Data rooms and offices in the UK need a detachable mains cord that feeds a server, UPS or rack power strip from a 13 A wall socket. One end is a fused UK plug, the other an IEC C19 connector. Staff swap cords by hand behind crowded racks, often with the cabinet close to the wall. They must be able to change the fuse with a small screwdriver, but only with the plug out of the socket. Nothing else is to be opened.

The plug follows BS 1363: live and neutral pins 6.35 x 4 mm, 17.7 mm long, 22.2 mm apart, insulated for at most 9.5 mm; earth pin 8 x 4 mm, 22.7 mm long, 22.2 mm off their line; at least 9.5 mm from live or neutral pin to the edge of the face. It takes a BS 1362 fuse, 6.3 x 25.4 mm. The C19 end enters a recess of 29 x 21 mm, 22 mm deep, with blades of 6 x 2 mm, and first touches them 6.45 to 8 mm deep.

The maker is a cordset moulder. Its mould tools may have two side slides at most, and it has no soldering line.

| Target | Limit |
|---|---|
| Yearly volume | 200,000 |
| Length over all | 2.2 m at least |
| Mass | 0.5 kg at most |
| Duty | 13 A at 230 V, continuous, -5 to 40 °C |
| Plug, depth from the wall | 25 mm at most |
| Connector outside the inlet | 37 x 28 mm, 55 mm long at most |
| Pull on any pin / on the cord | 100 N / 60 N |
| Sideways push near any pin's tip | 75 N |
| Pull to unplug the connector | 15 to 60 N |
| Earth path | 0.1 ohm at most |
| Packed size | 270 x 100 x 80 mm at most |
| Works cost | £3 at most |

**Design reasoning**

**What 13 A and half a kilogram leave me**

The cord passes 230 x 13 = 2,990 W, for days on end. I start with the cable, because it is most of the mass and most of the heat. H05VV-F with three 1.5 mm² cores has about 13.3 milliohms a metre. At 2.44 m that is 32 milliohms a core, so live and neutral lose 13² x 2 x 0.032 = 11 W, and the fuse adds about 1 W. Cores of 2.5 mm² would run cooler, but they add 3 x 1 mm² x 2.44 m of copper, 65 g, and nearly as much PVC. That takes a cord of 0.41 kg to about 0.53 kg, over the limit. I stay with 1.5 mm² and a 7.8 mm jacket.

**Where the fuse and the cable go in the plug**

A cable that leaves straight back from the wall needs its strain relief behind the body: 24 mm on top of 20 mm, against a limit of 25. So it leaves sideways, away from the earth pin, with its axis 10 mm behind the face.

The fuse must open on the pin face, so that the socket itself bars access. On the cord side there are only 10.5 mm between the power pins and the edge, and the cable lies behind them. On the other side there are 16.2 mm from the power pins' faces to the level of the earth pin's. The recess for the fuse carrier's lid is 12 mm wide, so it goes there, across the plug. With its floor, the chamber reaches 14.4 mm deep. Terminals, cores and a thin cap behind it bring me to 18.5 mm, and 1.5 mm of skin makes 20.

**Hard inside, soft outside**

A plug of two hard shells needs screws, a cord clamp and hand work, and screws can be opened. I mould a soft PVC body over a rigid core instead. The cost limit favours this too: the PVC is skin, strain relief, cord clamp and seal in one shot. It fuses to the jacket over 28 mm in the plug and 24 mm in the connector. At 60 N the shorter one sees 60 / (π x 7.8 x 24) = 0.1 MPa.

Soft PVC can't hold pin centres or a fuse. A base of PBT with 30% glass does that; it takes up little water, so the pins stay where they are. It is moulded round the pins and two rivets. Its flange lies 1.7 mm under the face and is buried in the body.

The melt packs at about 20 MPa, and this decides what may be hollow. A closed plug cap with a roof of 1.2 mm over some 40 mm would see 0.75 x 20 x (40/1.2)², thousands of MPa. So the plug cap is an open cage of glass-filled PA6 that the melt fills. It only keeps strands and cores away from the surface.

**Pins and the live path**

The power pins are brass. To carry a flush sleeve of 0.6 mm, the shank shrinks to 5.15 x 2.8 mm. A 75 N push, 16.1 mm out, bends it at the face with 75 x 16.1 x 6 / (5.15 x 2.8²) = 180 MPa, against about 330 for the worked brass. The sleeve ends 9.2 mm out. I head the pins from wire: milling them from bar wastes brass and machine time that a £3 cord can't carry.

Live runs from its pin through a link, a rivet and clip, the fuse, the second clip and rivet, and a lug into the brown core. Without solder, every fixed joint is a rivet or a crimp. Hollow tails roll over the strips, and each brass shoulder stands 0.2 mm proud of the plastic, so that no plastic is in the grip to creep. Link and lugs are tinned copper, 0.6 mm thick. A lug's neck has 2.6 x 0.6 = 1.56 mm², no less than its core; in brass it would make about 3.6 times the heat.

The fuse clips are phosphor bronze. I estimate 420 MPa in their legs as the fuse passes the lips, which would set brass. The fuse snaps into an orange-red carrier of unfilled PA6, whose cradle pulls it out of the clips when a screwdriver lifts the lid at a notch.

**Six leaves that hold the connector**

A latch would add parts and something to find behind a rack, so friction holds the connector. Each blade parts two leaves, 4 x 0.8 mm, with a throat of 1.4 mm, so a 2 mm blade moves each by 0.3 mm. With a rigid root that would take about 21 N. The channel behind the leaves gives as well, and I expect about 9 N. The leaf then bends with 9 x 9.4 x 6 / (4 x 0.8²) = 200 MPa. Six leaves at a friction of 0.3 to 0.45 hold with about 16 to 24 N.

The contacts are half-hard brass. Phosphor bronze springs better but conducts about half as well, so it would need twice the section, and the pockets have no room for that.

The pockets must stay free of melt. They are in a PBT insert that forms the nose: 28 x 20 mm at its root, which leaves 0.5 mm a side in the inlet. A connector cap shuts them with a cover 3 mm thick that rests on the pocket walls. Over a 6.4 mm pocket a plain strip of it sees 0.75 x 20 x (6.4/3)² = 68 MPa; at 2 mm it would see 154. The cap's fins part the three crimps.

**Tools and order of work**

At 200,000 a year, dies and moulds pay for all the made pieces. Strip parts come from progressive dies and are tinned; pins and rivets are headed. The plug body needs two slides for its finger grips, the insert two for its windows, and the carrier one side core. Cable, fuse and tie are bought.

1. Mould the sleeves on the power pins, then the base round pins and rivets.
2. Crimp the lugs and contacts.
3. Lay on the clips, link and lugs, and roll over all seven tails.
4. Lay the jacket in the base's saddle and snap on the plug cap.
5. Lay the contacts' necks into the connector cap from both sides and from below, push all into the insert, and snap it home.
6. Mould both bodies.
7. Press in the fuse with its carrier, test polarity, earth and insulation, then coil and tie.

**Against the brief**

Length is met with 2.44 m against 2.2, and mass with 0.41 kg against 0.5. Plug depth is met with 20 mm. The connector is 33 x 24.5 mm and stands 48 mm out of the inlet, within 37 x 28 and 55: met. The hank, four long turns and a short fifth, is about 230 x 80 x 70 mm, within 270 x 100 x 80: met. The volume suits the tooling, no tool has more than two slides, and nothing is soldered.

The interface sizes are as given. The edge of the flat face lies 9.7 mm from the power pins, and first contact is 7.3 mm deep.

The 100 N pull bears on a notch in each pin's edges, at about 28 MPa on the power pins' seats and 12 on the earth pin's. The face skin that holds the base in shears along the flange's edge at 100 / (148 x 1.7) = 0.4 MPa on average, and at a few times that beside the earth pin. The PBT bears over 100 MPa and soft PVC about 10: met by these sums. Under 75 N sideways the power pin has 180 MPa and the earth pin 74; the plastic at the power pin's mouth sees about 22 MPa. Met for the pins; the base is to be tested. The cord's 60 N is to be tested: the sum above leaves ample room, but only if the PVC fuses well.

The unplugging force is to be tested; 16 N is close to the lower limit of 15, and stressed brass relaxes when warm. I must first work out the grip that lasts, and widen the leaves if it falls short; a tighter throat or thicker strip would stress them more. The earth path has 32 milliohms of cable, and its joints are to be measured. Continuous duty at 13 A and 40 °C needs a temperature test. Duty at -5 °C isn't shown: the PVC grade must be chosen to stay supple there, and the carrier's snaps tried cold. Cost is not worked out, and material, labour and tooling must be summed against the £3 before release; headed pins, friction in place of a latch and bodies without screws serve it.

Some margins are thin and stay open. Where a contact meets its barrel it has 3.4 mm² of brass, worth under 1 mm² of copper, over a very short length. The leaves' root radius may reach 300 MPa of 330. The insert's snap bars may strain 0.8% at the worst sizes, and I allow 0.9% at their weld line. From live metal to the face I estimate 5.2 mm along the surface, where I want 5. And where cores lie against the plug cap's roof, or together at the jacket's end, the melt can't get between; there they are held by their sides only. Until the neck's heat, the leaves' stress and the surface path are worked out at the worst sizes, trials show the snap bars whole, and cut-open mouldings show the cores held, I can't release these pieces. Where they fall short, the neck must be made thicker, the leaves, bars or surface path longer, and the room round the cores wider.

design.py (build123d, millimetres) builds the pieces and their assembly, and ends with product, the parts list, where each made piece names the folder of its shop programs. Part 1 of 2:

FILE: design.py
"""Mains cord, 2.44 m: a moulded, fused BS 1363/A plug, an IEC 60320 C19 connector, and the cable tied in a hank."""
import math
from functools import cache

from build123d import *


VOLTS, AMPS = 230, 13
DRAFT, FINE_DRAFT, SHUT_DRAFT, PLAY, BARB = 1.5, 0.5, 3, 0.1, 0.5
GATE_STUB = 0.6  # depth of the pocket that takes the stub of a gate, in the piece that is moulded over it

# Cable H05VV-F 3G1.5
CABLE_D, TIE_D = 7.8, 2
JACKET, CORE_D, STRIPPED_L = 0.9, 2.75, 5
CORE_TWIST = 120  # of the cores in the jacket, from the connector to the plug
CORES = [  # live, neutral and earth (green and yellow): colour, angle in the jacket, points that draw it aside in plug and connector
    ("brown plastic", 150, [(0, -3.5, -16)], [(-5.5, 39, 5)]),
    ("blue plastic", 30, [(-7, -2.5, -8)], [(5.5, 39, 5)]),
    ("#8cb820 plastic", 270, [(-9.5, -4.5, -17.5), (1, -0.5, -11)], [(4, 40.5, -3.5)]),  # it has the most slack
]
BLACK = "#2b2a2e plastic"
# The F crimp of lugs and contacts, from the middle of its floor: both wings roll over, meet and tuck into the strands,
# and squeeze them to four fifths of their 1.5 mm2
STRIP_T, CRIMP = 0.6, [0.75, (90, 0.45), 0.05, (180, 0.3), 0.15]
BARREL_L, CORE_LIFT = 4, 1.2  # the barrel's length; the core's axis over a lug's back
LANE_W, LANE_SHARES = 2.2, (0.3, 0.4)  # live and earth core lie against the cap's roof: how wide, and for what share of their way
HEART = (1.5, 2)  # radius and length of the room between the cores, where they leave the jacket side by side

# Plug: its face is z = 0, the pins point up, the cable leaves toward -y.
# BS 1363 pins
PIN_PITCH, EARTH_Y = 22.2, 22.2
PIN_W, PIN_T, PIN_OUT, PIN_R = 6.35, 4, 17.7, 0.8
EARTH_W, EARTH_OUT = 8, 22.7
TIP_L, TIP_ANGLE = 1.6, 60
SLEEVE_OUT, SLEEVE_IN, SLEEVE_T, SHANK_R = 9.2, 3, 0.6, 0.3
PIN_KEY, PIN_KEY_D, EARTH_KEY_D = (3, 1.5), 4.2, 6.2  # a notch in both edges, which the base fills: from the shoulder, length
# Body; BS 1363 keeps the edge of its face 9.5 from live and neutral
PLUG_W, PLUG_H, PLUG_FOOT = 49, 20, -12.5
FLANK_R, CROWN_R, CORNER_R, BACK_R, FACE_R = 37, 16, 6, 5.5, 0.5
CORD_Z = -PLUG_H / 2
RELIEF_D, RIB_EDGE = 10.2, 0.5
PLUG_RIBS = [(-10, -14.5, 18, 14, 2), (-16.5, -23.5, 15.5, 13, 4), (-25.5, -30.5, 14, 12.5, 5), (-32.5, -36.5, 12.5, 12, 5.5)]  # from, to, width, height, corner
FINGER, FINGER_DEPTH, FINGER_Y, FINGER_Z = (13, 7, 2.5), 1.5, 2, -9.5  # BS 1363's finger grip, a hollow in each flank
LABEL, LABEL_Y, PROBE_D, PROBE_PITCH = (22, 14, 0.3), 10, 1.5, 8  # recess in the back, with the holes of the pins that hold the cap down
# Base and cap
LAND_W, LAND_FOOT, LAND_TOP, LAND_TAB, LAND_H, LAND_R = 32, -4, 18.5, (13.5, 12), 1.7, 2
FLANGE_IN, PLATE_H, BASE_WALL, FLOOR = 1.5, 3.7, 1.5, 1.5
TOWER_H, CHAMBER_H, CHAMBER = 9.5, 14.4, (28.6, 9.8)
CAP_IN, CAP_H, CAP_WALL, CAP_R, CAP_DRAFT = 3, 18.5, 1.2, 3, 1
HOOK_Y, HOOK_W, HOOK_L, CATCH_Z = 8, 5, 1.2, -2.6
ARCH_W, ARCH_H, SIDE_ARCHES = 13, 15, (5, 9)  # the openings in the cap's wall; those in its flanks lie before and behind the hooks
ROOF_RIB_Y, ROOF_RIB_H = -4, 4
FLOW_D, FLOW_HOLES = 3.5, [(3.5, -3.5), (11, -1), (15.5, 6), (8.5, 19)]  # through its roof, on both sides, away from the crimps
SADDLE_W, SADDLE_T, PLUG_JACKET_Y = 10.5, 1.6, -8.5
# BS 1362 fuse and its carrier
FUSE_D, FUSE_L, FUSE_CAP, FUSE_TUBE_D = 6.3, 25.4, 5.5, 6
FUSE_Y, FUSE_Z = 11, -6.5  # live metal lies 5 from the face, by way of the lid's seam
LID, LID_R, NOTCH = (28.4, 11.6, 1.6), 1, (7, 8, 2.4)
LID_SUNK, CARRIER_LIFT = 0.1, 14
CRADLE_L, CRADLE_T, CRADLE_TIP, CRADLE_GRIP, PAD, PAD_LIP = 7, 1.6, 2, 0.15, (1, 4), 0.35
EAR_T, NUB_Z, NUB_H, NUB_L = 0.9, -8, 0.35, 0.8
# Clips, rivets, and the link and lugs, which are of copper to stay cool at 13 A
CLIP_X, CLIP_W, CLIP_T, CLIP_R, CLIP_GRIP = 9, 7.8, 0.4, 0.8, 0.2  # each leg presses with 8 N
CLIP_LEAN, CLIP_UNDER, CLIP_OVER, CLIP_FLARE, CLIP_TIP = 10, 30, 18, 50, 0.6
TAIL_D, TAIL_BORE, TAIL_L, RIVET_HOLE, SET_HEAD_D, COLLAR_D = 2.2, 1.3, 2, 2.3, 3.5, 4
PROUD = 0.2  # of each shoulder over the base, so that no plastic is clamped
STRIP_R, LUG_W, LUG_NECK, LUG_REACH, LINK_W, LINK_STEP_Y, EYE_R = 0.5, 6.5, 2.6, 5, 7, 2.3, 1.5
LUG_TURNS = (150, 78, 180)  # live, neutral, earth

# Connector: its face is y = 0, the cable leaves toward +y, earth is below.
# IEC 60320 C19 nose, for blades of 6 x 2
NOSE_W, NOSE_H, NOSE_L, NOSE_R, NOSE_EDGE = 28, 20, 22, 3, 0.6
SLOT_PITCH, SLOT_OFFSET, SLOT_W, EARTH_SLOT_W, SLOT_H, SLOT_LEAD = 13, 8, 6.4, 7.2, 2.6, 0.4
# Body
GRIP_ROWS = [(19, 33, 24.5), (23, 33, 24.5), (27, 33, 24.5), (31, 31.5, 24), (35, 28, 22.5), (39, 24, 20), (43, 21.5, 18.5), (47, 21, 18)]  # y, width, height
GRIP_R = 3.5
GRIP_FLANGE = (44, 49.5, 26, 21, GRIP_R)
GRIP_GROOVE = (22, 2.4, 0.6, 28)  # length, width, depth, y
CONNECTOR_RIBS = [(48.5, 55, 17, 16, 6), (57, 60, 16, 15, 6), (62, 65, 14.5, 14, 6), (67, 70, 13, 12.5, 5.5)]
# Insert and cap
FACE_WALL, LEAF_ROOM, BLADE_ROOM = 2, (6.2, 6.4), (7.8, 3.1)  # the leaves' tips stay clear of the walls with a blade between them
SIDE_CORING, SIDE_CORING_PITCH, MIDDLE_CORING = (4, 6), 18.4, (2.2, 6)
KEY_Y, KEY_L, KEY_H = 23.7, 1.6, 0.8
INSERT_L, SEAT, SEAT_R, SKIRT_WALL = 33.5, (23.5, 15.8), 1.5, 1.4
WINDOW_W, WINDOW_L, WINDOW_Y, FIN_BARB = 20, 4, 29, 0.4  # the bar behind each window is the spring that the cap's barb lifts
COVER_T, ENTRY = 3, (3.6, 2.4)  # the notch by which a contact's neck comes in: its width, and its reach past the contact's axis
FIN_T, FIN_R, FIN_END, SIDE_FIN_PITCH, FIN_GAP = 2, 1, 39, 15.6, 1
FORK_T, FORK_END, FORK_TIP, FORK_GAP, CONNECTOR_JACKET_Y = 3.2, 48, (17.6, 13), 11, 46
# Contacts, of half-hard brass strip: 6.4 mm2 in the leaves, 4.5 in the neck, 3.4 where it meets the barrel
CONTACT_T, CONTACT_R, WEB_X, BOX_W, BOX_GAP, BOX_Y, BOX_L = 0.8, 1, -5, 9, 2.8, 17.8, 5.4
LEAF_W, LEAF_R, LEAF_ROOT_R, LEAF_LEAN, LEAF_FLARE = 4, 1.2, 1, 5, 30
LEAF = [1.2, (LEAF_LEAN, LEAF_R), 8, (-LEAF_LEAN - LEAF_FLARE, LEAF_R), 1.5]  # the throat is 1.4 wide; a blade bends each leaf with 9 N, to 300 MPa at most
NECK_L, NECK_WING, FUNNEL_L = 3.3, 0.2, 1.2

# The hank lies along y, from the plug round four turns to the connector.
# A short fifth turn under them makes up the length
PLUG_ROLL, CONNECTOR_ROLL = 10, 53
PLUG_PLACE = Pos(-3, 58, 46) * Rot(Z=6) * Rot(Y=PLUG_ROLL)
CONNECTOR_PLACE = Pos(17, -104, 28) * Rot(Z=10) * Rot(X=4) * Rot(Y=CONNECTOR_ROLL)
PLUG_EXIT_Y, CONNECTOR_EXIT_Y, TIE_Y = -37.5, 71, -6
HANK = [
    (-1, -11, 36.5), (-6.5, -42.5, 35.5), (-10, -74.5, 28), (-3.5, -99.5, 27), (9, -110.5, 15), (19.5, -103.5, 5), (27.5, -89.5, 6),
    (24.5, -60.5, 17.5), (13.5, -29.5, 24.5), (11, -4.5, 27), (18.5, 30, 35), (25, 55, 36.5), (14, 87.5, 29.5), (-1, 104.5, 27),
    (-22, 105, 22.5), (-32.5, 88.5, 19), (-29, 59, 20), (-18, 29, 27), (-12, -0.5, 28.5), (-15.5, -31, 28), (-19, -64.5, 25.5),
    (-15.5, -95.5, 25), (-7.5, -108.5, 15.5), (1.5, -108, 10.5), (17, -82, 7), (19.5, -52.5, 12), (15.5, -18, 18), (16.5, 13, 20.5),
    (22.5, 47.5, 20), (23, 78.5, 20), (13.5, 98, 20), (-7.5, 106.5, 17), (-25.5, 97, 9.5), (-30.5, 75, 6.5), (-24.5, 41.5, 12.5),
    (-19, 8, 20.5), (-20, -17.5, 24), (-28, -50.5, 21), (-26.5, -84.5, 24.5), (-20, -101, 13), (-9.5, -99.5, 5.5), (1.5, -79, 6),
    (9, -52, 11.5), (8.5, -18.5, 13.5), (12.5, 9, 13), (22.5, 41, 12), (28, 73, 12), (22.5, 95.5, 12), (4, 107.5, 11.5),
    (-13, 102, 6.5), (-21.5, 84.5, 7.5), (-21.5, 56, 14.5), (-12, 24.5, 20), (-9.5, 0.5, 19.5), (-19, -24.5, 15.5), (-33.5, -51, 8.5),
    (-38, -74, 4.5), (-29.5, -104, 4.5), (-16.5, -111.5, 4), (-2.5, -104.5, 4), (10, -78, 4), (16.5, -42.5, 4.5), (13.5, -7, 6),
    (18, 20.5, 4.5), (29.5, 54, 4.5), (35, 85.5, 5), (28.5, 101, 4.5), (9, 104.5, 4), (-10, 89.5, 4), (-19, 63.5, 4),
    (-17.5, 34, 5), (-14.5, 1.5, 8.5), (-23, -26.5, 5), (-16, -50, 4), (-2, -51.5, 4), (6.5, -40.5, 4), (3.5, -10.5, 6),
    (9.5, 24.5, 5), (17.5, 52.5, 4.5), (11, 69, 7), (-3.5, 70, 10), (-13, 56, 10.5), (-7.5, 24, 11), (-0.5, -9, 20),
]
TIE = [(-18.7, 23.2), (-16.4, 8), (3.2, 6.1), (13.5, 6), (15.1, 19.3), (10.9, 26.8), (-0.5, 36.4), (-12, 28.5)]  # the outer strands at the tie

# Worked out from the above
CLIP_BASE_Z, COLLAR_L = FLOOR + PROUD - CHAMBER_H, FLOOR + 2 * PROUD
LINK_PATH = [LINK_W / 2 + LINK_STEP_Y, (90, STRIP_R), CHAMBER_H - TOWER_H - 2 * STRIP_R - STRIP_T, (-90, STRIP_R),
             FUSE_Y + LINK_W / 2 - LINK_STEP_Y - 2 * STRIP_R - STRIP_T]
LINK_X = (PIN_PITCH / 2 + CLIP_X) / 2
LINK_HOLES = [(PIN_PITCH / 2 - LINK_X, 0), (CLIP_X - LINK_X, FUSE_Y)]
SHANK = (PIN_W - 2 * SLEEVE_T, PIN_T - 2 * SLEEVE_T)
BOX_WING, WEB_FLAT = BOX_W - CONTACT_T - CONTACT_R, BOX_GAP - 2 * CONTACT_R
CELLS_L = BOX_Y + BOX_L + PLAY
COVER_Y = CELLS_L + COVER_T
BARREL_Y = BOX_Y + BOX_L + NECK_L + FUNNEL_L
BARB_Y = WINDOW_Y + WINDOW_L / 2 - PLAY
COVER = (SEAT[0] - 2 * PLAY, SEAT[1] - 2 * PLAY)
CROWN_Y = CROWN_R + math.sqrt((FLANK_R - CROWN_R) ** 2 - (FLANK_R - PLUG_W / 2) ** 2)
SLOTS = [(-SLOT_PITCH / 2, SLOT_OFFSET / 2), (SLOT_PITCH / 2, SLOT_OFFSET / 2), (0, -SLOT_OFFSET / 2)]  # live, neutral, earth
PIN_SEATS = [(-PIN_PITCH / 2, 0), (PIN_PITCH / 2, 0)]  # live, neutral
TOWERS = [*((seat, *SHANK, TOWER_H) for seat in PIN_SEATS), ((0, EARTH_Y), PIN_T, EARTH_W, CHAMBER_H), ((0, FUSE_Y), *CHAMBER, CHAMBER_H)]
CLIPS = [Pos(x, FUSE_Y, CLIP_BASE_Z) for x in (-CLIP_X, CLIP_X)]
LINK = Pos(-LINK_X, 0, -TOWER_H - PROUD) * Rot(Y=180)
LUGS = [Pos(CLIP_X, FUSE_Y, -CHAMBER_H - PROUD) * Rot(Z=LUG_TURNS[0]) * Rot(Y=180),
        Pos(PIN_PITCH / 2, 0, -TOWER_H - PROUD - STRIP_T) * Rot(Z=LUG_TURNS[1]),
        Pos(0, EARTH_Y, -CHAMBER_H - PROUD) * Rot(Z=LUG_TURNS[2]) * Rot(Y=180)]
CONTACTS = [Pos(x, 0, z) * Rot(Y=0 if x < 0 else 180) for x, z in SLOTS]
LUG_CRIMPS = [place * Pos(0, LUG_REACH + BARREL_L / 2) for place in LUGS]
CONTACT_CRIMPS = [place * Pos(WEB_X + CONTACT_T - STRIP_T, BARREL_Y + BARREL_L / 2) * Rot(Y=90) for place in CONTACTS]
BASE_GATE, CAP_GATE = (0, CROWN_Y - FLANGE_IN - GATE_STUB, 0.6 - PLATE_H), (ARCH_W, PLUG_FOOT + CAP_IN, -PLATE_H - 0.4)
SLEEVE_GATE, INSERT_GATE = (PIN_W / 2, 0, -SLEEVE_IN / 2), (NOSE_W / 2 + KEY_H, KEY_Y + KEY_L / 2, 0)
UP = (Align.CENTER, Align.CENTER, Align.MIN)
DOWN = (Align.CENTER, Align.CENTER, Align.MAX)


def across(y):
    """The plane square to the cable's axis at y; it looks toward the connector's face."""
    return Plane.XZ.offset(-y)


def strip(t, start, heading, moves):
    """The section of a bent strip. A move is a straight length, or a bend: (angle, inside radius)."""
    with BuildSketch() as section:
        with BuildLine():
            at, ahead = Vector(start), Vector(1, 0).rotate(Axis.Z, heading)
            for move in moves:
                edge = JernArc(at, ahead, move[1] + t / 2, move[0]) if isinstance(move, tuple) else Line(at, at + ahead * move)
                at, ahead = edge @ 1, edge % 1
        trace(line_width=t)
    return section.sketch


def channel(moves, t=STRIP_T):
    """A strip that is bent up alike on both sides of its floor."""
    with BuildSketch() as section:
        add(strip(t, (0, t / 2), 0, moves))
        mirror(about=Plane.YZ)
    return section.sketch


def open_barrel(floor, radius, t=STRIP_T):
    """The moves of a crimp barrel as it is stamped: a U with as much metal as the closed crimp."""
    girth = channel(CRIMP, t).area / t
    return [floor / 2, (90, radius), (girth - floor) / 2 - math.pi / 2 * (radius + t / 2)]


def drafted_section(w, h, r):
    """A rounded rectangle whose sides lean in from the parting line."""
    x = w / 2 - h / 2 * math.tan(math.radians(DRAFT))
    with BuildSketch() as section:
        Polygon((w / 2, 0), (x, h / 2), (-x, h / 2), (-w / 2, 0), (-x, -h / 2), (x, -h / 2), align=None)
        fillet(section.vertices().filter_by(lambda v: abs(v.Y) > 1), r)
    return section.sketch


def between(y0, y1):
    """The room between two faces across the axis, which lean in from the parting line."""
    with BuildPart() as room:
        with BuildSketch(), Locations((0, (y0 + y1) / 2)):
            Rectangle(2 * NOSE_W, abs(y1 - y0))
        extrude(amount=NOSE_H, both=True, taper=DRAFT)
    return room.part


def rib(y0, y1, w, h, r, edge=RIB_EDGE):
    with BuildPart() as part:
        with BuildSketch(across((y0 + y1) / 2)):
            add(drafted_section(w, h, r))
        extrude(amount=abs(y1 - y0), both=True)
        add(between(y0, y1), mode=Mode.INTERSECT)
        split(bisect_by=Plane.XY)
        fillet([e for f in part.faces() if abs(f.normal_at().Y) > 0.9 for e in f.edges() if e.center().Z > 0.01], edge)
        mirror(about=Plane.XY)
    return part.part


def strain_relief(ribs):
    """Ribs on a sleeve, smaller toward the cable."""
    first, last = sum(ribs[0][:2]) / 2, sum(ribs[-1][:2]) / 2
    with BuildPart() as relief:
        with Locations(across((first + last) / 2)):
            Cylinder(RELIEF_D / 2, abs(last - first))
        for row in ribs:
            add(rib(*row))
    return relief.part


def jacket_end(y0, y1, z=0):
    with BuildPart() as end:
        with Locations(Pos(0, (y0 + y1) / 2, z) * Rot(90, 0, 0)):
            Cylinder(CABLE_D / 2, abs(y1 - y0))
    return end.part


def spot(place, *point):
    return (place * Pos(*point)).position


def way(place, *direction):
    return (spot(place, *direction) - place.position).normalized()


def core_path(crimp, via, jacket, angle):
    """A core's axis from its crimp to its place in the jacket's end."""
    start, end = spot(crimp, 0, STRIPPED_L / 2, CORE_LIFT), spot(jacket * Rot(Y=-angle), (CABLE_D - CORE_D) / 2 - JACKET, 0, 0)
    lead = (end - start).length / 3
    return Bezier(start, start + way(crimp, 0, 1, 0) * lead, *via, end - Vector(0, math.copysign(lead, end.Y), 0), end)


PLUG_CORES = [core_path(crimp, via, Pos(0, PLUG_JACKET_Y, CORD_Z), angle + CORE_TWIST) for crimp, (_, angle, via, _) in zip(LUG_CRIMPS, CORES)]
CONNECTOR_CORES = [core_path(crimp, via, Pos(0, CONNECTOR_JACKET_Y), angle) for crimp, (_, angle, _, via) in zip(CONTACT_CRIMPS, CORES)]


def wire(path, d, bore=0):
    with BuildPart() as swept:
        with BuildSketch(Plane(path @ 0, z_dir=path % 0)):
            Circle(d / 2)
            if bore:
                Circle(bore / 2, mode=Mode.SUBTRACT)
        sweep(path=path)
    return swept.part


def rivet_tail(grip, riveted):
    """A hollow tail from a shoulder at z = 0 down. Rolled over, it clamps a strip on that shoulder, metal to metal."""
    tail, hole, head = (d**2 - TAIL_BORE**2 for d in (TAIL_D, RIVET_HOLE, SET_HEAD_D))
    with BuildPart() as part:
        if riveted:
            Cylinder(RIVET_HOLE / 2, grip, align=DOWN)
            with Locations((0, 0, -grip)):
                Cylinder(SET_HEAD_D / 2, (TAIL_L * tail - grip * hole) / head, align=DOWN)
        else:
            Cylinder(TAIL_D / 2, TAIL_L, align=DOWN)
        Hole(TAIL_BORE / 2)
    return part.part


def pin(w, t, out, tower, key_d, riveted):
    """A blade with a chamfered tip. The base is moulded round its keyed root, and a strip is riveted on its shoulder."""
    shoulder = -tower - PROUD
    with BuildPart() as part:
        with BuildSketch(Plane.XY.offset(shoulder)):
            Rectangle(w, t)
        extrude(amount=out - TIP_L - shoulder)
        extrude(part.faces().sort_by(Axis.Z)[-1], amount=TIP_L, taper=TIP_ANGLE / 2)
        with BuildSketch():
            RectangleRounded(w, t, PIN_R)
        extrude(amount=out, both=True, mode=Mode.INTERSECT)
        with BuildSketch(Plane.XY.offset(shoulder + PIN_KEY[0])):
            Circle(EARTH_W)
            Circle(key_d / 2, mode=Mode.SUBTRACT)
        extrude(amount=PIN_KEY[1], mode=Mode.SUBTRACT)
        with Locations((0, 0, shoulder)):
            add(rivet_tail(STRIP_T, riveted))
    return part.part


@cache
def make_earth_pin(riveted=True):
    return pin(PIN_T, EARTH_W, EARTH_OUT, CHAMBER_H, EARTH_KEY_D, riveted)


def make_pin_sleeve(inside=SLEEVE_IN):
    with BuildPart() as sleeve:
        with BuildSketch(Plane.XY.offset(-inside)):
            RectangleRounded(PIN_W, PIN_T, PIN_R)
            RectangleRounded(*SHANK, SHANK_R, mode=Mode.SUBTRACT)
        extrude(amount=inside + SLEEVE_OUT)
    return sleeve.part


@cache
def make_power_pin(riveted=True):
    """Live or neutral. Behind its contact end it is thinner by the sleeve."""
    with BuildPart() as part:
        add(pin(PIN_W, PIN_T, PIN_OUT, TOWER_H, PIN_KEY_D, riveted))
        add(make_pin_sleeve(TOWER_H + PROUD), mode=Mode.SUBTRACT)
    return part.part


def make_clip_rivet(riveted=True):
    """Its collar is moulded into the chamber's floor. The clip is riveted on one shoulder, a strip on the other."""
    with BuildPart() as rivet:
        Cylinder(COLLAR_D / 2, COLLAR_L, align=DOWN)
        add(rivet_tail(CLIP_T, riveted), rotation=(180, 0, 0))
        with Locations((0, 0, -COLLAR_L)):
            add(rivet_tail(STRIP_T, riveted))
    return rivet.part


def clip_leg():
    """From the rivet outward: the foot, a leg that leans in to a waist, a cradle of the cap's radius, and a flare."""
    lean, under = math.radians(CLIP_LEAN), math.radians(CLIP_UNDER)
    bend, cradle = CLIP_R + CLIP_T / 2, (FUSE_D + CLIP_T) / 2
    waist_y = (cradle + bend) * math.cos(under) - bend * math.cos(lean) - CLIP_GRIP
    waist_z = FUSE_Z - CLIP_BASE_Z - (cradle + bend) * math.sin(under) - bend * math.sin(lean)
    leg = (waist_z - CLIP_T / 2 - bend * (1 + math.sin(lean))) / math.cos(lean)
    foot = waist_y + leg * math.sin(lean) - bend * math.cos(lean)
    return [foot, (90 + CLIP_LEAN, CLIP_R), leg, (-CLIP_LEAN - CLIP_UNDER, CLIP_R), (CLIP_UNDER + CLIP_OVER, FUSE_D / 2), (-CLIP_FLARE, CLIP_R), CLIP_TIP]


def make_fuse_clip():
    """Its legs cup the fuse's cap under and over the middle, and are closer than the cap is wide."""
    with BuildPart() as clip:
        with BuildSketch(Plane.YZ):
            add(channel(clip_leg(), CLIP_T))
        extrude(amount=CLIP_W / 2, both=True)
        Cylinder(RIVET_HOLE / 2, CLIP_T, align=UP, mode=Mode.SUBTRACT)
    return clip.part

def make_live_link():
    with BuildPart() as link:
        with BuildSketch(Plane.YZ):
            add(strip(STRIP_T, (-LINK_W / 2, STRIP_T / 2), 0, LINK_PATH))
        extrude(amount=LINK_W / 2, both=True)
        ends = link.edges().filter_by(Axis.Z).group_by(Axis.Y)
        fillet(ends[0] + ends[-1], EYE_R)
        with Locations(*LINK_HOLES):
            Hole(RIVET_HOLE / 2)
    return link.part


@cache
def make_flag_lug(crimped=True):
    """An eye, and a crimp barrel on a neck as wide as the open barrel's floor."""
    with BuildPart() as lug:
        with BuildSketch():
            RectangleRounded(LUG_W, LUG_W, EYE_R)
            Rectangle(LUG_NECK, LUG_REACH, align=(Align.CENTER, Align.MIN))
            Circle(RIVET_HOLE / 2, mode=Mode.SUBTRACT)
        extrude(amount=STRIP_T)
        with BuildSketch(across(LUG_REACH + BARREL_L)):
            add(channel(CRIMP if crimped else open_barrel(LUG_NECK, STRIP_R)))
        extrude(amount=BARREL_L)
    return lug.part


@cache
def make_stripped_end():
    """The bare strands of a core, as the crimp has pressed them."""
    with BuildPart() as strands:
        with BuildSketch(across(0)):
            add(Face(channel(CRIMP).face().inner_wires()[0]))
        extrude(amount=STRIPPED_L / 2, both=True)
    return strands.part


def make_fuse():
    with BuildPart() as fuse:
        with Locations(Plane.YZ.offset(FUSE_L / 2)):
            Cylinder(FUSE_D / 2, FUSE_CAP, align=DOWN)
        fillet(fuse.edges().sort_by(Axis.X)[-1], 0.4)
        mirror(about=Plane.YZ)
        Cylinder(FUSE_TUBE_D / 2, FUSE_L - FUSE_CAP, rotation=(0, 90, 0))
    return fuse.part


def under_lid(length, draft):
    """The room of what hangs from the carrier's lid into the chamber."""
    with BuildPart() as room:
        with BuildSketch(Plane.XY.offset(-LID[2])):
            Rectangle(length, CHAMBER[1] - 4 * PLAY)
        extrude(amount=CHAMBER_H, dir=(0, 0, -1), taper=draft)
    return room.part


def carrier_ears():
    """Two sprung walls that centre the fuse and screen its ends. A nub on each clicks into the chamber."""
    x, lean = LID[0] / 2, (-NUB_Z - LID[2]) * math.tan(math.radians(FINE_DRAFT))
    with BuildPart() as ears:
        with BuildSketch(Plane.XZ):
            Polygon((x - EAR_T, -LID[2]), (x - EAR_T + lean, NUB_Z - NUB_L), (x - lean, NUB_Z - NUB_L),
                    (x + NUB_H, NUB_Z), (x + lean, NUB_Z + NUB_L / 2), (x, -LID[2]), align=None)
        extrude(amount=CHAMBER[1] / 2, both=True)
        mirror(about=Plane.YZ)
        add(under_lid(2 * LID[0], SHUT_DRAFT), mode=Mode.INTERSECT)
    return ears.part


def make_fuse_carrier():
    """The fuse snaps in sideways. A sprung cradle presses its tube into two hollow pads, and pulls it out of the clips."""
    r = FUSE_TUBE_D / 2
    with BuildPart() as pads:
        with BuildSketch(Plane.XY.offset(-LID[2])), GridLocations(CRADLE_L + PAD[0] + 6 * PLAY, 0, 2, 1):
            Rectangle(*PAD)
        extrude(amount=FUSE_Z + r + LID[2] - PAD_LIP)
        with Locations((0, 0, FUSE_Z)):
            add(make_fuse(), mode=Mode.SUBTRACT)
    with BuildPart() as carrier:
        with BuildSketch(Plane.YZ):
            add(strip(CRADLE_T, (-r - CRADLE_T / 2, -LID[2]), -90, [-FUSE_Z - LID[2] - CRADLE_GRIP, (90, r), CRADLE_TIP]))
        extrude(amount=CRADLE_L, both=True)
        add(under_lid(CRADLE_L, FINE_DRAFT), mode=Mode.INTERSECT)
        with BuildSketch(Plane.XY.offset(-LID_SUNK)):
            RectangleRounded(*LID[:2], LID_R)
        extrude(amount=LID_SUNK - LID[2])
        add([pads.part, carrier_ears()])
    return carrier.part


def plug_outline(inset=0):
    """Straight along the cable's side, with two flanks that meet in a round crown."""
    x, foot, r = PLUG_W / 2 - inset, PLUG_FOOT + inset, FLANK_R - inset
    peak = math.sqrt(r**2 - (FLANK_R - PLUG_W / 2) ** 2)
    with BuildSketch() as outline:
        with BuildLine():
            Polyline((-x, 0), (-x, foot), (x, foot), (x, 0))
            RadiusArc((x, 0), (0, peak), -r)
            RadiusArc((0, peak), (-x, 0), -r)
        make_face()
        fillet(outline.vertices().sort_by(Axis.Y)[-1], CROWN_R - inset)
        fillet(outline.vertices().group_by(Axis.Y)[0], CORNER_R - inset)
    return outline.sketch


def hook_band(outer, inner, play=0):
    """A short piece of each flank, between two insets: the place of the cap's hooks."""
    with BuildSketch() as band:
        add(plug_outline(outer))
        add(plug_outline(inner), mode=Mode.SUBTRACT)
        with Locations((0, HOOK_Y)):
            Rectangle(PLUG_W, HOOK_W + 2 * play, mode=Mode.INTERSECT)
    return band.sketch


@cache
def base_outside():
    """The land that shows in the plug's face, the flange that the body buries, the towers, and a saddle for the jacket."""
    with BuildPart() as base:
        with BuildSketch(Plane.XY.offset(-LAND_H)):
            add(plug_outline(FLANGE_IN))
        extrude(amount=LAND_H - PLATE_H)
        split(bisect_by=across(BASE_GATE[1]))  # a flat for the gate, so that its stub doesn't thin the body's skin
        with BuildSketch(Plane.XY.offset(-LAND_H)) as land:
            with Locations((0, LAND_FOOT)):
                Rectangle(LAND_W, LAND_TOP - LAND_FOOT, align=(Align.CENTER, Align.MIN))
            with Locations((0, EARTH_Y)):
                Rectangle(*LAND_TAB)
            fillet(land.vertices(), LAND_R)
        extrude(amount=LAND_H)
        for seat, w, t, height in TOWERS:
            with BuildSketch(Plane.XY.offset(-height)), Locations(seat):
                RectangleRounded(w + 2 * BASE_WALL, t + 2 * BASE_WALL, BASE_WALL + SHANK_R)
            extrude(amount=height - PLATE_H, taper=-FINE_DRAFT)
        with BuildSketch(Plane.XY.offset(CORD_Z + CABLE_D / 4)), Locations((0, PLUG_JACKET_Y - SADDLE_T / 2 - 3 * PLAY)):
            Rectangle(SADDLE_W, SADDLE_T)
        extrude(amount=-CORD_Z - CABLE_D / 4 - PLATE_H, taper=-FINE_DRAFT)
        add(jacket_end(PLUG_FOOT, PLUG_JACKET_Y, CORD_Z), mode=Mode.SUBTRACT)
    return base.part


def base_rooms():
    """What opens on the plug's face: the fuse chamber, with the carrier's ledge and the pry notch."""
    with BuildPart() as rooms:
        with BuildSketch(Plane.XY.offset(FLOOR - CHAMBER_H)), Locations((0, FUSE_Y)):
            RectangleRounded(*CHAMBER, SHANK_R)
        extrude(amount=CHAMBER_H - FLOOR - LID[2], taper=-FINE_DRAFT)
        with BuildSketch(), Locations((0, FUSE_Y)):
            RectangleRounded(LID[0] + 5 * PLAY, LID[1] + 4 * PLAY, LID_R)
        extrude(amount=-LID[2])
        with BuildSketch(), Locations((0, FUSE_Y - LID[1] / 2)):
            RectangleRounded(*NOTCH[:2], 3)
        extrude(amount=-NOTCH[2])
    return rooms.part


def base_inserts(riveted=True):
    """The pins and rivets that the base is moulded round."""
    sleeved = make_power_pin(riveted) + make_pin_sleeve() + Pos(SLEEVE_GATE) * Box(2 * GATE_STUB, 1, 1.4, mode=Mode.PRIVATE)
    return [Pos(0, EARTH_Y) * make_earth_pin(riveted), *(Pos(*seat) * sleeved for seat in PIN_SEATS), *(place * make_clip_rivet(riveted) for place in CLIPS)]


def make_plug_base():
    with BuildPart() as base:
        add(base_outside())
        add([base_rooms(), *base_inserts()], mode=Mode.SUBTRACT)
        with Locations((0, FUSE_Y)):  # the grooves of the nubs
            add(carrier_ears(), mode=Mode.SUBTRACT)
        for inset, z in (CAP_IN - PLAY, -PLATE_H), (CAP_IN - BARB - 3 * PLAY, CATCH_Z - PLAY):  # a slot and a ledge for each of the cap's hooks
            with BuildSketch():
                add(hook_band(inset, CAP_IN + CAP_WALL + BARB + PLAY, 3 * PLAY))
            extrude(amount=z, mode=Mode.SUBTRACT)
    return base.part


def cap_dome(wall=0):
    with BuildPart() as dome:
        with BuildSketch(Plane.XY.offset(-PLATE_H)):
            add(plug_outline(CAP_IN + wall))
        extrude(amount=CAP_H - wall - PLATE_H, dir=(0, 0, -1), taper=CAP_DRAFT)
        fillet(dome.edges().group_by(Axis.Z)[0], CAP_R - wall)
    return dome.part


def cap_arches():
    """The openings in the cap's wall: for the cable, for the melt, and to free the hooks."""
    with BuildPart() as arches:
        for y, *size in ((HOOK_Y, ARCH_W, PLUG_W), (HOOK_Y - (HOOK_W + SIDE_ARCHES[0]) / 2, PLUG_W, SIDE_ARCHES[0]),
                         (HOOK_Y + (HOOK_W + SIDE_ARCHES[1]) / 2, PLUG_W, SIDE_ARCHES[1])):
            with BuildSketch(Plane.XY.offset(-PLATE_H)), Locations((0, y)):
                Rectangle(*size)
            extrude(amount=ARCH_H - PLATE_H, dir=(0, 0, -1), taper=SHUT_DRAFT)
    return arches.part


@cache
def make_plug_cap():
    """An open cage that snaps into the base and keeps stray strands from the surface. The melt fills it, so that it bears no pressure."""
    with BuildPart() as cap:
        with BuildSketch(Plane.XY.offset(CATCH_Z)):
            add(plug_outline(CAP_IN - BARB))
        extrude(amount=HOOK_L, taper=30)
        with BuildSketch():
            add(hook_band(0, CAP_IN + CAP_WALL))
        extrude(amount=-PLATE_H, mode=Mode.INTERSECT)
        with BuildSketch(Plane.XY.offset(CATCH_Z)):
            add(hook_band(CAP_IN, CAP_IN + CAP_WALL))
        extrude(amount=-PLATE_H - CATCH_Z)
        add(cap_dome() - cap_dome(CAP_WALL) - cap_arches())
        with BuildSketch(Plane.XY.offset(CAP_WALL - CAP_H + ROOF_RIB_H)), Locations((0, ROOF_RIB_Y)):
            Rectangle(PLUG_W - 2 * CAP_IN - CAP_WALL, CAP_WALL - 2 * PLAY)
            Rectangle(ARCH_W, CAP_WALL, mode=Mode.SUBTRACT)
        add(extrude(amount=-ROOF_RIB_H, taper=-FINE_DRAFT, mode=Mode.PRIVATE) & cap_dome())
        with Locations(*[(side * x, y) for x, y in FLOW_HOLES for side in (-1, 1)]):
            Hole(FLOW_D / 2)
    return cap.part


def plug_outside():
    with BuildPart() as body:
        with BuildSketch(Plane.XY.offset(CORD_Z)):
            add(plug_outline(CORD_Z * math.tan(math.radians(DRAFT))))
        extrude(amount=-CORD_Z, both=True, taper=DRAFT)
        fillet(body.edges().group_by(Axis.Z)[0], BACK_R)
        fillet(body.edges().group_by(Axis.Z)[-1], FACE_R)
        with Locations((0, 0, CORD_Z)):
            add(strain_relief(PLUG_RIBS))
        with BuildSketch(Plane.YZ.offset(PLUG_W / 2 - FINGER_DEPTH)), Locations((FINGER_Y, FINGER_Z)):
            RectangleRounded(*FINGER)
        hollow = extrude(amount=2 * FINGER_DEPTH, taper=-30, mode=Mode.SUBTRACT)
        mirror(hollow, about=Plane.YZ, mode=Mode.SUBTRACT)
        with BuildSketch(Plane.XY.offset(-PLUG_H)), Locations((0, LABEL_Y)):
            RectangleRounded(*LABEL[:2], 2)
        extrude(amount=LABEL[2], mode=Mode.SUBTRACT)
        with Locations((0, LABEL_Y, -CAP_H)), GridLocations(PROBE_PITCH, 0, 2, 1):
            Cylinder(PROBE_D / 2, PLUG_H - CAP_H, align=DOWN, mode=Mode.SUBTRACT)
    return body.part


def plug_core():
    """All that stands in the body's mould and is potted by it, with the gaps at strips, crimps and cores that are too narrow for the melt."""
    strips = [LINK * make_live_link(), *(lug * make_flag_lug() for lug in LUGS)]
    with BuildPart() as core:
        add([base_outside(), *base_inserts(), make_plug_cap(), *strips, jacket_end(PLUG_RIBS[-1][1], PLUG_JACKET_Y, CORD_Z)])
        for piece in strips:
            for face in piece.faces().filter_by(lambda f: f.normal_at().Z > 0.99 and f.area > LUG_W * LUG_W / 2):
                extrude(face, amount=PROUD)
        for crimp, path in zip(LUG_CRIMPS, PLUG_CORES):
            add([crimp * make_stripped_end(), wire(path, CORE_D)])
        with Locations(*LUG_CRIMPS[::2]), Locations((0, 0, -PROUD)):
            Box(CORE_D + 2 * PLAY, STRIPPED_L + 2 * PLAY, CAP_H - CAP_WALL - CHAMBER_H, align=UP)
        for path, share in zip(PLUG_CORES[::2], LANE_SHARES):
            with BuildSketch(Plane.XY.offset(CAP_WALL - CAP_H)):
                with BuildLine():
                    ThreePointArc(*[tuple(path @ t)[:2] for t in (0, share / 2, share)])
                trace(line_width=LANE_W)
            extrude(amount=CAP_H - CAP_WALL - CHAMBER_H)
        with Locations(across(PLUG_JACKET_Y) * Pos(0, CORD_Z)):
            Cylinder(*HEART, align=DOWN)
        with Locations(BASE_GATE, CAP_GATE):
            Box(3.2, 2 * GATE_STUB, 1.4)
    return core.part


def make_plug_body():
    with BuildPart() as body:
        add(plug_outside())
        add(plug_core(), mode=Mode.SUBTRACT)
    return body.part


@cache
def make_socket_contact(crimped=True):
    """A channel whose flanges run on as two leaves in front, and through a neck into a crimp barrel behind."""
    *corner, wing = open_barrel(WEB_FLAT, CONTACT_R, CONTACT_T)
    neck, barrel = [*corner, NECK_WING], CRIMP if crimped else [*corner, wing]
    web = Pos(WEB_X, 0) * Rot(Z=-90)
    with BuildPart() as contact:
        for y, length, moves in (BOX_Y, BOX_L, [*corner, BOX_WING]), (BOX_Y + BOX_L, NECK_L, neck), (BARREL_Y, BARREL_L, barrel):
            with BuildSketch(across(y)):
                add(web * channel(moves, CONTACT_T))
            extrude(amount=length, dir=(0, 1, 0))
        for y, moves in (BARREL_Y - FUNNEL_L, neck), (BARREL_Y, barrel[:3]):
            with BuildSketch(across(y)):
                add(web * channel(moves, CONTACT_T))
        loft(ruled=True)
        with BuildSketch(Plane.YZ):
            add(strip(CONTACT_T, (BOX_Y, (BOX_GAP + CONTACT_T) / 2), 180, LEAF))
            mirror(about=Plane.XZ)
        extrude(amount=LEAF_W / 2, both=True)
        front = contact.edges().filter_by(Axis.Z).filter_by_position(Axis.Y, BOX_Y - PLAY, BOX_Y + PLAY)
        fillet(front.filter_by(lambda e: abs(e.center().X) < LEAF_W / 2 + PLAY), LEAF_ROOT_R)
    return contact.part


def insert_outside():
    """The nose, at its standard size where it leaves the body, a flange that keys it, and a skirt round the crimps."""
    grow = 2 * (KEY_Y - NOSE_L) * math.tan(math.radians(FINE_DRAFT))
    with BuildPart() as nose:
        with BuildSketch(across(KEY_Y)):
            RectangleRounded(NOSE_W + grow, NOSE_H + grow, NOSE_R)
        extrude(amount=KEY_Y, taper=FINE_DRAFT)
        chamfer(nose.edges().group_by(Axis.Y)[0], NOSE_EDGE)
        with BuildSketch(across(KEY_Y + KEY_L)):
            RectangleRounded(NOSE_W + 2 * KEY_H, NOSE_H + 2 * KEY_H, NOSE_R + KEY_H)
        extrude(amount=KEY_L)
        with BuildSketch(across(INSERT_L)):
            RectangleRounded(SEAT[0] + 2 * SKIRT_WALL, SEAT[1] + 2 * SKIRT_WALL, SEAT_R + SKIRT_WALL)
        extrude(amount=INSERT_L - KEY_Y - KEY_L, taper=-FINE_DRAFT)
    return nose.part


def cap_seat():
    with BuildPart() as seat:
        with BuildSketch(across(CELLS_L)):
            RectangleRounded(*SEAT, SEAT_R)
        extrude(amount=INSERT_L - CELLS_L, dir=(0, 1, 0), taper=-FINE_DRAFT)
    return seat.part


def insert_rooms():
    """What opens to the rear: the seat of the cap, three pockets, the coring beside them, and a groove that backs each contact's channel."""
    with BuildPart() as groove:
        with BuildSketch(across(BOX_Y)) as section, Locations((WEB_X + BOX_W / 2, 0)):
            Rectangle(BOX_W + PLAY, BOX_GAP + 2 * CONTACT_T + PLAY)
            fillet(section.vertices().group_by(Axis.X)[0], CONTACT_R + CONTACT_T)
        extrude(amount=CELLS_L - BOX_Y, dir=(0, 1, 0), taper=-FINE_DRAFT)
    with BuildPart() as rooms:
        with BuildSketch(across(CELLS_L)):
            with Locations(*SLOTS):
                Rectangle(*LEAF_ROOM)
                Rectangle(*BLADE_ROOM)
            with Locations((0, -SLOT_OFFSET / 2)), GridLocations(SIDE_CORING_PITCH, 0, 2, 1):
                RectangleRounded(*SIDE_CORING, 1)
            with Locations((0, SLOT_OFFSET / 2)):
                RectangleRounded(*MIDDLE_CORING, 0.5)
        extrude(amount=CELLS_L - FACE_WALL, taper=FINE_DRAFT)
        add([cap_seat(), *(place * groove.part for place in CONTACTS)])
    return rooms.part


def insert_windows():
    """They catch the cap's barbs, and the body locks through them."""
    with BuildPart() as windows:
        with Locations((0, WINDOW_Y, SEAT[1] / 2)):
            Box(WINDOW_W, WINDOW_L, 2 * NOSE_H, align=UP)
        mirror(about=Plane.XY)
    return windows.part


def make_connector_insert():
    with BuildPart() as insert:
        add(insert_outside())
        add([insert_rooms(), insert_windows()], mode=Mode.SUBTRACT)
        for slot, w in zip(SLOTS, (SLOT_W, SLOT_W, EARTH_SLOT_W)):
            with BuildSketch(across(FACE_WALL)), Locations(slot):
                Rectangle(w, SLOT_H)
            extrude(amount=FACE_WALL, mode=Mode.SUBTRACT)
            with BuildSketch(across(SLOT_LEAD)), Locations(slot):
                Rectangle(w, SLOT_H)
            extrude(amount=SLOT_LEAD, taper=-45, mode=Mode.SUBTRACT)
    return insert.part

@cache
def make_connector_cap():
    """A cover that shuts the pockets round the contacts' necks. Its fins part the crimps, which the body pots."""
    neck_x = -WEB_X - CONTACT_T - CONTACT_R - NECK_WING - PLAY / 2
    with BuildSketch() as entry:  # for the earth contact, from below
        with Locations((neck_x, ENTRY[1])):
            Rectangle(ENTRY[0], SLOT_OFFSET, align=(Align.MIN, Align.MAX))
        fillet(entry.vertices().sort_by(Axis((0, 0, 0), (1, 1, 0)))[-1], FIN_R)
    with BuildPart() as cap:
        with BuildSketch(across(COVER_Y)) as fins:
            Rectangle(NOSE_W, FORK_T)
            Rectangle(FIN_T, NOSE_H)
            with GridLocations(SIDE_FIN_PITCH, 0, 2, 1):
                Rectangle(FIN_T, NOSE_H / 2, align=(Align.CENTER, Align.MAX))
            fillet(fins.vertices().filter_by(lambda v: abs(v.Y) < FORK_T and abs(v.X) < COVER[0] / 2), FIN_R)
        extrude(amount=FORK_END - COVER_Y, dir=(0, 1, 0), taper=FINE_DRAFT)
        with Locations((0, FORK_END)):
            Box(FORK_GAP, 2 * (FORK_END - FIN_END), NOSE_H, mode=Mode.SUBTRACT)
        for y, size in (COVER_Y, [side - 2 * FIN_GAP for side in COVER]), (FORK_END, FORK_TIP):
            with BuildSketch(across(y)):
                Rectangle(*size)
        loft(ruled=True, mode=Mode.INTERSECT)
        with BuildSketch(across(COVER_Y)):
            Rectangle(NOSE_W, NOSE_H)
        extrude(amount=COVER_T)
        fillet(cap.faces().filter_by(Plane.XZ).sort_by(Axis.Y)[1].inner_wires()[0].edges(), FIN_R)
        with BuildSketch(across(CELLS_L)):
            RectangleRounded(*COVER, SEAT_R)
            live, neutral, earth = (Pos(*slot) for slot in SLOTS)
            side = neutral * mirror(entry.sketch, Plane.XZ, mode=Mode.PRIVATE)
            add([earth * entry.sketch, side, mirror(side, Plane.YZ, mode=Mode.PRIVATE)], mode=Mode.SUBTRACT)
            with Locations(*SLOTS):  # a nose fills each neck
                RectangleRounded(-2 * (WEB_X + CONTACT_T) - PLAY, BOX_GAP - PLAY, CONTACT_R)
        extrude(amount=FORK_END - CELLS_L, dir=(0, 1, 0), mode=Mode.INTERSECT)
        with BuildSketch(Plane.YZ):
            z = COVER[1] / 2
            Polygon((BARB_Y, z / 2), (BARB_Y, z + FIN_BARB), (BARB_Y - 0.3, z + FIN_BARB), (COVER_Y, z), (COVER_Y, z / 2), align=None)
            mirror(about=Plane.XZ)
        extrude(amount=FIN_T / 2 - PLAY, both=True)
    return cap.part


def connector_outside():
    with BuildPart() as body:
        for y, *size in GRIP_ROWS:
            with BuildSketch(across(y)):
                add(drafted_section(*size, GRIP_R))
        loft()
        add(between(NOSE_L, GRIP_FLANGE[1]), mode=Mode.INTERSECT)
        add([rib(*GRIP_FLANGE, edge=1.2), strain_relief(CONNECTOR_RIBS)])
        length, width, depth, y = GRIP_GROOVE
        with BuildSketch(Plane.XY.offset(GRIP_ROWS[0][2] / 2 - depth)), Locations((0, y)):
            SlotOverall(length, width)
        groove = extrude(amount=2 * depth, taper=-20, mode=Mode.SUBTRACT)
        mirror(groove, about=Plane.XY, mode=Mode.SUBTRACT)
    return body.part


def connector_core():
    """All that stands in the body's mould and is potted by it, with the gaps at crimps and cores that are too narrow for the melt."""
    with BuildPart() as core:
        add(insert_outside())
        add([split(cap_seat(), across(COVER_Y), keep=Keep.BOTTOM, mode=Mode.PRIVATE), insert_windows()], mode=Mode.SUBTRACT)
        add([make_connector_cap(), jacket_end(CONNECTOR_JACKET_Y, CONNECTOR_RIBS[-1][1])])
        for contact, crimp, path in zip(CONTACTS, CONTACT_CRIMPS, CONNECTOR_CORES):
            add([contact * make_socket_contact(), crimp * make_stripped_end(), wire(path, CORE_D)])
        with Locations(*[place * Pos(WEB_X, (COVER_Y + INSERT_L) / 2) for place in CONTACTS[:2]]):
            Box(CONTACT_T + 2 * PLAY, INSERT_L - COVER_Y, BOX_GAP)
        with Locations(across(CONNECTOR_JACKET_Y)):
            Cylinder(*HEART, align=UP)
        with Locations(INSERT_GATE):
            Box(2 * GATE_STUB, KEY_L, 4.2)
    return core.part


def make_connector_body():
    with BuildPart() as body:
        add(connector_outside())
        add(connector_core(), mode=Mode.SUBTRACT)
    return body.part


def make_plug_lead():
    """The cable's jacket from inside the plug to the tie."""
    into_plug = PLUG_PLACE.inverse()
    straight = Line((0, PLUG_JACKET_Y, CORD_Z), (0, PLUG_EXIT_Y, CORD_Z))
    end, heading = hank()[1]
    return wire(straight + Spline(straight @ 1, spot(into_plug, *end), tangents=(straight % 1, way(into_plug, *heading))), CABLE_D, CABLE_D - 2 * JACKET)


def make_connector_lead():
    """The cable's jacket inside the connector."""
    return wire(Line((0, CONNECTOR_JACKET_Y), (0, CONNECTOR_EXIT_Y)), CABLE_D, CABLE_D - 2 * JACKET)


def make_packing_tie():
    """One turn of coated wire round the waist of the hank."""
    # Its ends are twisted together
    with BuildSketch() as waist:
        Polygon(*TIE, align=None)
        offset(amount=(CABLE_D + TIE_D) / 2)
    return wire(Plane.XZ * waist.wire(), TIE_D)


def station(place, y):
    """A point on a seat's axis, and the way from there toward the connector's face."""
    return spot(place, 0, y, 0), way(place, 0, -1, 0)


PLUG_AXIS = PLUG_PLACE * Pos(0, 0, CORD_Z)
CRIMPS = [*(PLUG_PLACE * crimp for crimp in LUG_CRIMPS), *(CONNECTOR_PLACE * crimp for crimp in CONTACT_CRIMPS)]


def hank():
    """Points on the cable's axis from one strain relief to the other, each with its direction."""
    first, last = station(PLUG_AXIS, PLUG_EXIT_Y), station(CONNECTOR_PLACE, CONNECTOR_EXIT_Y)
    coil = Spline(first[0], *HANK, last[0], tangents=(first[1], last[1]), tangent_scalars=(1, 1))
    return [first, *((Vector(point), coil.tangent_at(Vector(point))) for point in HANK), last]


def cables():
    """The jacket between the two leads, and the three cores that run in it from crimp to crimp."""
    axis, steps = hank(), [k / 6 for k in range(7)]
    runs = [(CABLE_D, BLACK, axis[1:])]
    for (colour, angle, *_), start, end in zip(CORES, PLUG_CORES, CONNECTOR_CORES):
        run = [(spot(PLUG_PLACE, *start @ t), way(PLUG_PLACE, *start % t)) for t in steps]
        for k, (centre, heading) in enumerate(axis):
            share = k / (len(axis) - 1)
            turn = angle + (CORE_TWIST - PLUG_ROLL) * (1 - share) - CONNECTOR_ROLL * share
            ring = Plane(centre, x_dir=Vector(0, 0, 1).cross(heading), z_dir=heading).location
            run.append((spot(ring * Rot(Z=turn), CORE_D / math.sqrt(3), 0, 0), heading))
        run += [(spot(CONNECTOR_PLACE, *end @ t), -way(CONNECTOR_PLACE, *end % t)) for t in reversed(steps)]
        runs.append((CORE_D, colour, run))
    return [{"d": d, "finish": finish, "through": [["cord", *point] for point in run]} for d, finish, run in runs]


if __name__ == "__main__":
    power_pin, sleeve, clip, rivet = make_power_pin(), make_pin_sleeve(), make_fuse_clip(), make_clip_rivet()
    lug, contact, strands = make_flag_lug(), make_socket_contact(), make_stripped_end()
    assembly = Compound(children=[
        PLUG_PLACE * make_plug_base(),  # Plug base-1
        PLUG_PLACE * Pos(0, EARTH_Y) * make_earth_pin(),  # Earth pin-1
        *[PLUG_PLACE * Pos(*seat) * power_pin for seat in PIN_SEATS],  # Power pin
        *[PLUG_PLACE * Pos(*seat) * sleeve for seat in PIN_SEATS],  # Pin sleeve
        *[PLUG_PLACE * place * clip for place in CLIPS],  # Fuse clip
        *[PLUG_PLACE * place * rivet for place in CLIPS],  # Clip rivet
        PLUG_PLACE * LINK * make_live_link(),  # Live link-1
        *[PLUG_PLACE * place * lug for place in LUGS],  # Flag lug
        PLUG_PLACE * make_plug_cap(),  # Plug cap-1
        PLUG_PLACE * make_plug_body(),  # Plug body-1
        PLUG_PLACE * Pos(0, FUSE_Y, FUSE_Z) * make_fuse(),  # Fuse-1
        PLUG_PLACE * Pos(0, FUSE_Y) * make_fuse_carrier(),  # Fuse carrier-1
        CONNECTOR_PLACE * make_connector_insert(),  # Connector insert-1
        *[CONNECTOR_PLACE * place * contact for place in CONTACTS],  # Socket contact
        CONNECTOR_PLACE * make_connector_cap(),  # Connector cap-1
        CONNECTOR_PLACE * make_connector_body(),  # Connector body-1
        PLUG_PLACE * make_plug_lead(),  # Plug lead-1
        CONNECTOR_PLACE * make_connector_lead(),  # Connector lead-1
        *[place * strands for place in CRIMPS],  # Stripped end
        Pos(0, TIE_Y) * make_packing_tie(),  # Packing tie-1
    ])

    front, rear = way(PLUG_PLACE, 0, 0, 1), way(CONNECTOR_PLACE, 0, 1, 0)
    terminals = [f"{piece}-{k}" for piece in ("Flag lug", "Socket contact") for k in (1, 2, 3)]
    ends = [f"Stripped end-{k}" for k in range(1, 7)]
    moulded_in = ["Power pin-1", "Power pin-2", "Pin sleeve-1", "Pin sleeve-2", "Earth pin-1", "Clip rivet-1", "Clip rivet-2"]
    right, down = way(CONNECTOR_PLACE, 1, 0, 0), way(CONNECTOR_PLACE, 0, 0, -1)
    product = {
        "name": "Mains power cord, BS 1363 plug to C19 connector",
        "yearly": 200000,
        "pieces": {
            "Plug base": {"folder": "plug_base", "material": "PBT-GF30 V0", "finish": BLACK},
            "Earth pin": {"folder": "earth_pin", "material": "brass C260", "finish": "brass", "set": True},
            "Power pin": {"folder": "power_pin", "material": "brass C260", "finish": "brass", "set": True},
            "Pin sleeve": {"folder": "pin_sleeve", "material": "PA6 V0", "finish": "black plastic"},
            "Fuse clip": {"folder": "fuse_clip", "material": "phosphor bronze", "finish": "tin", "flexible": True},
            "Clip rivet": {"folder": "clip_rivet", "material": "brass C260", "finish": "brass", "set": True},
            "Live link": {"folder": "live_link", "material": "copper", "finish": "tin"},
            "Flag lug": {"folder": "flag_lug", "material": "copper", "finish": "tin", "set": True},
            "Plug cap": {"folder": "plug_cap", "material": "PA6-GF30 V0", "finish": "white plastic"},
            # Both bodies are of soft, plasticised PVC, packed at about 20 MPa
            "Plug body": {"folder": "plug_body", "material": "PVC", "finish": BLACK},
            "Fuse": {"bought": "BS 1362 cartridge fuse 13 A 250 V, 6.3 x 25.4", "material": "ceramic", "finish": "nickel", "grams": 2.4},
            "Fuse carrier": {"folder": "fuse_carrier", "material": "PA6 V0", "finish": "#e8683c plastic", "flexible": True},
            "Connector insert": {"folder": "connector_insert", "material": "PBT-GF30 V0", "finish": BLACK},
            "Socket contact": {"folder": "socket_contact", "material": "brass C260", "finish": "tin", "set": True},
            "Connector cap": {"folder": "connector_cap", "material": "PA6-GF30 V0", "finish": "white plastic"},
            "Connector body": {"folder": "connector_body", "material": "PVC", "finish": BLACK},
            # Both leads, the stripped ends and the four runs under "cables" are one length of cable
            "Plug lead": {"bought": "mains cable H05VV-F 3G1.5, plug end", "material": "PVC", "finish": BLACK},
            "Connector lead": {"bought": "mains cable H05VV-F 3G1.5, connector end", "material": "PVC", "finish": BLACK},
            "Stripped end": {"bought": "conductor of the cable, 1.5 mm2 stranded copper", "material": "copper", "finish": "copper"},
            "Packing tie": {"bought": "twist tie, coated wire 2 mm", "material": "PVC", "finish": BLACK, "grams": 0.6},
        },
        "bodies": {"cord": [], "carrier": ["Fuse carrier-1", "Fuse-1"]},
        "joins": [
            *[[f"Pin sleeve-{k}", f"Power pin-{k}", "overmould"] for k in (1, 2)],
            *[["Plug base-1", copy, "overmould"] for copy in moulded_in],
            *[[f"Clip rivet-{k}", f"Fuse clip-{k}", "stake"] for k in (1, 2)],
            ["Power pin-1", "Live link-1", "stake"], ["Clip rivet-1", "Live link-1", "stake"],
            ["Clip rivet-2", "Flag lug-1", "stake"], ["Power pin-2", "Flag lug-2", "stake"], ["Earth pin-1", "Flag lug-3", "stake"],
            *[[terminal, end, "crimp"] for terminal, end in zip(terminals, ends)],
            ["Plug cap-1", "Plug base-1", "snap"], ["Connector cap-1", "Connector insert-1", "snap"], ["Fuse carrier-1", "Fuse-1", "snap"],
            *[["Plug body-1", copy, "overmould"] for copy in ("Plug base-1", "Plug cap-1", "Plug lead-1", "Live link-1", *terminals[:3], *ends[:3])],
            *[["Connector body-1", copy, "overmould"] for copy in ("Connector insert-1", "Connector cap-1", "Connector lead-1", *terminals[3:], *ends[3:])],
            ["Packing tie-1", "Plug lead-1", "tie"],  # it is tight round all the strands of the hank
        ],
        "joints": [{"name": "fuse", "type": "slide", "on": "cord", "moves": "carrier", "at": spot(PLUG_PLACE, 0, FUSE_Y, 0), "axis": front,
                    "range": [0, CARRIER_LIFT], "comes_out": True, "holds_by": ["Fuse clip-1", "Fuse-1"]}],
        "stops": [{"joint": "fuse", "at": 0, "between": ["Fuse carrier-1", "Plug base-1"]}],
        "bends": [["Fuse clip-1", "Fuse-1"], ["Fuse clip-2", "Fuse-1"], ["Fuse carrier-1", "Plug base-1"]],
        "cables": cables(),
        # In use a wall socket and an inlet hold the ends, by friction; as packed they lie on the hank
        "stands": False, "mounted": ["Plug base-1", "Connector insert-1"],
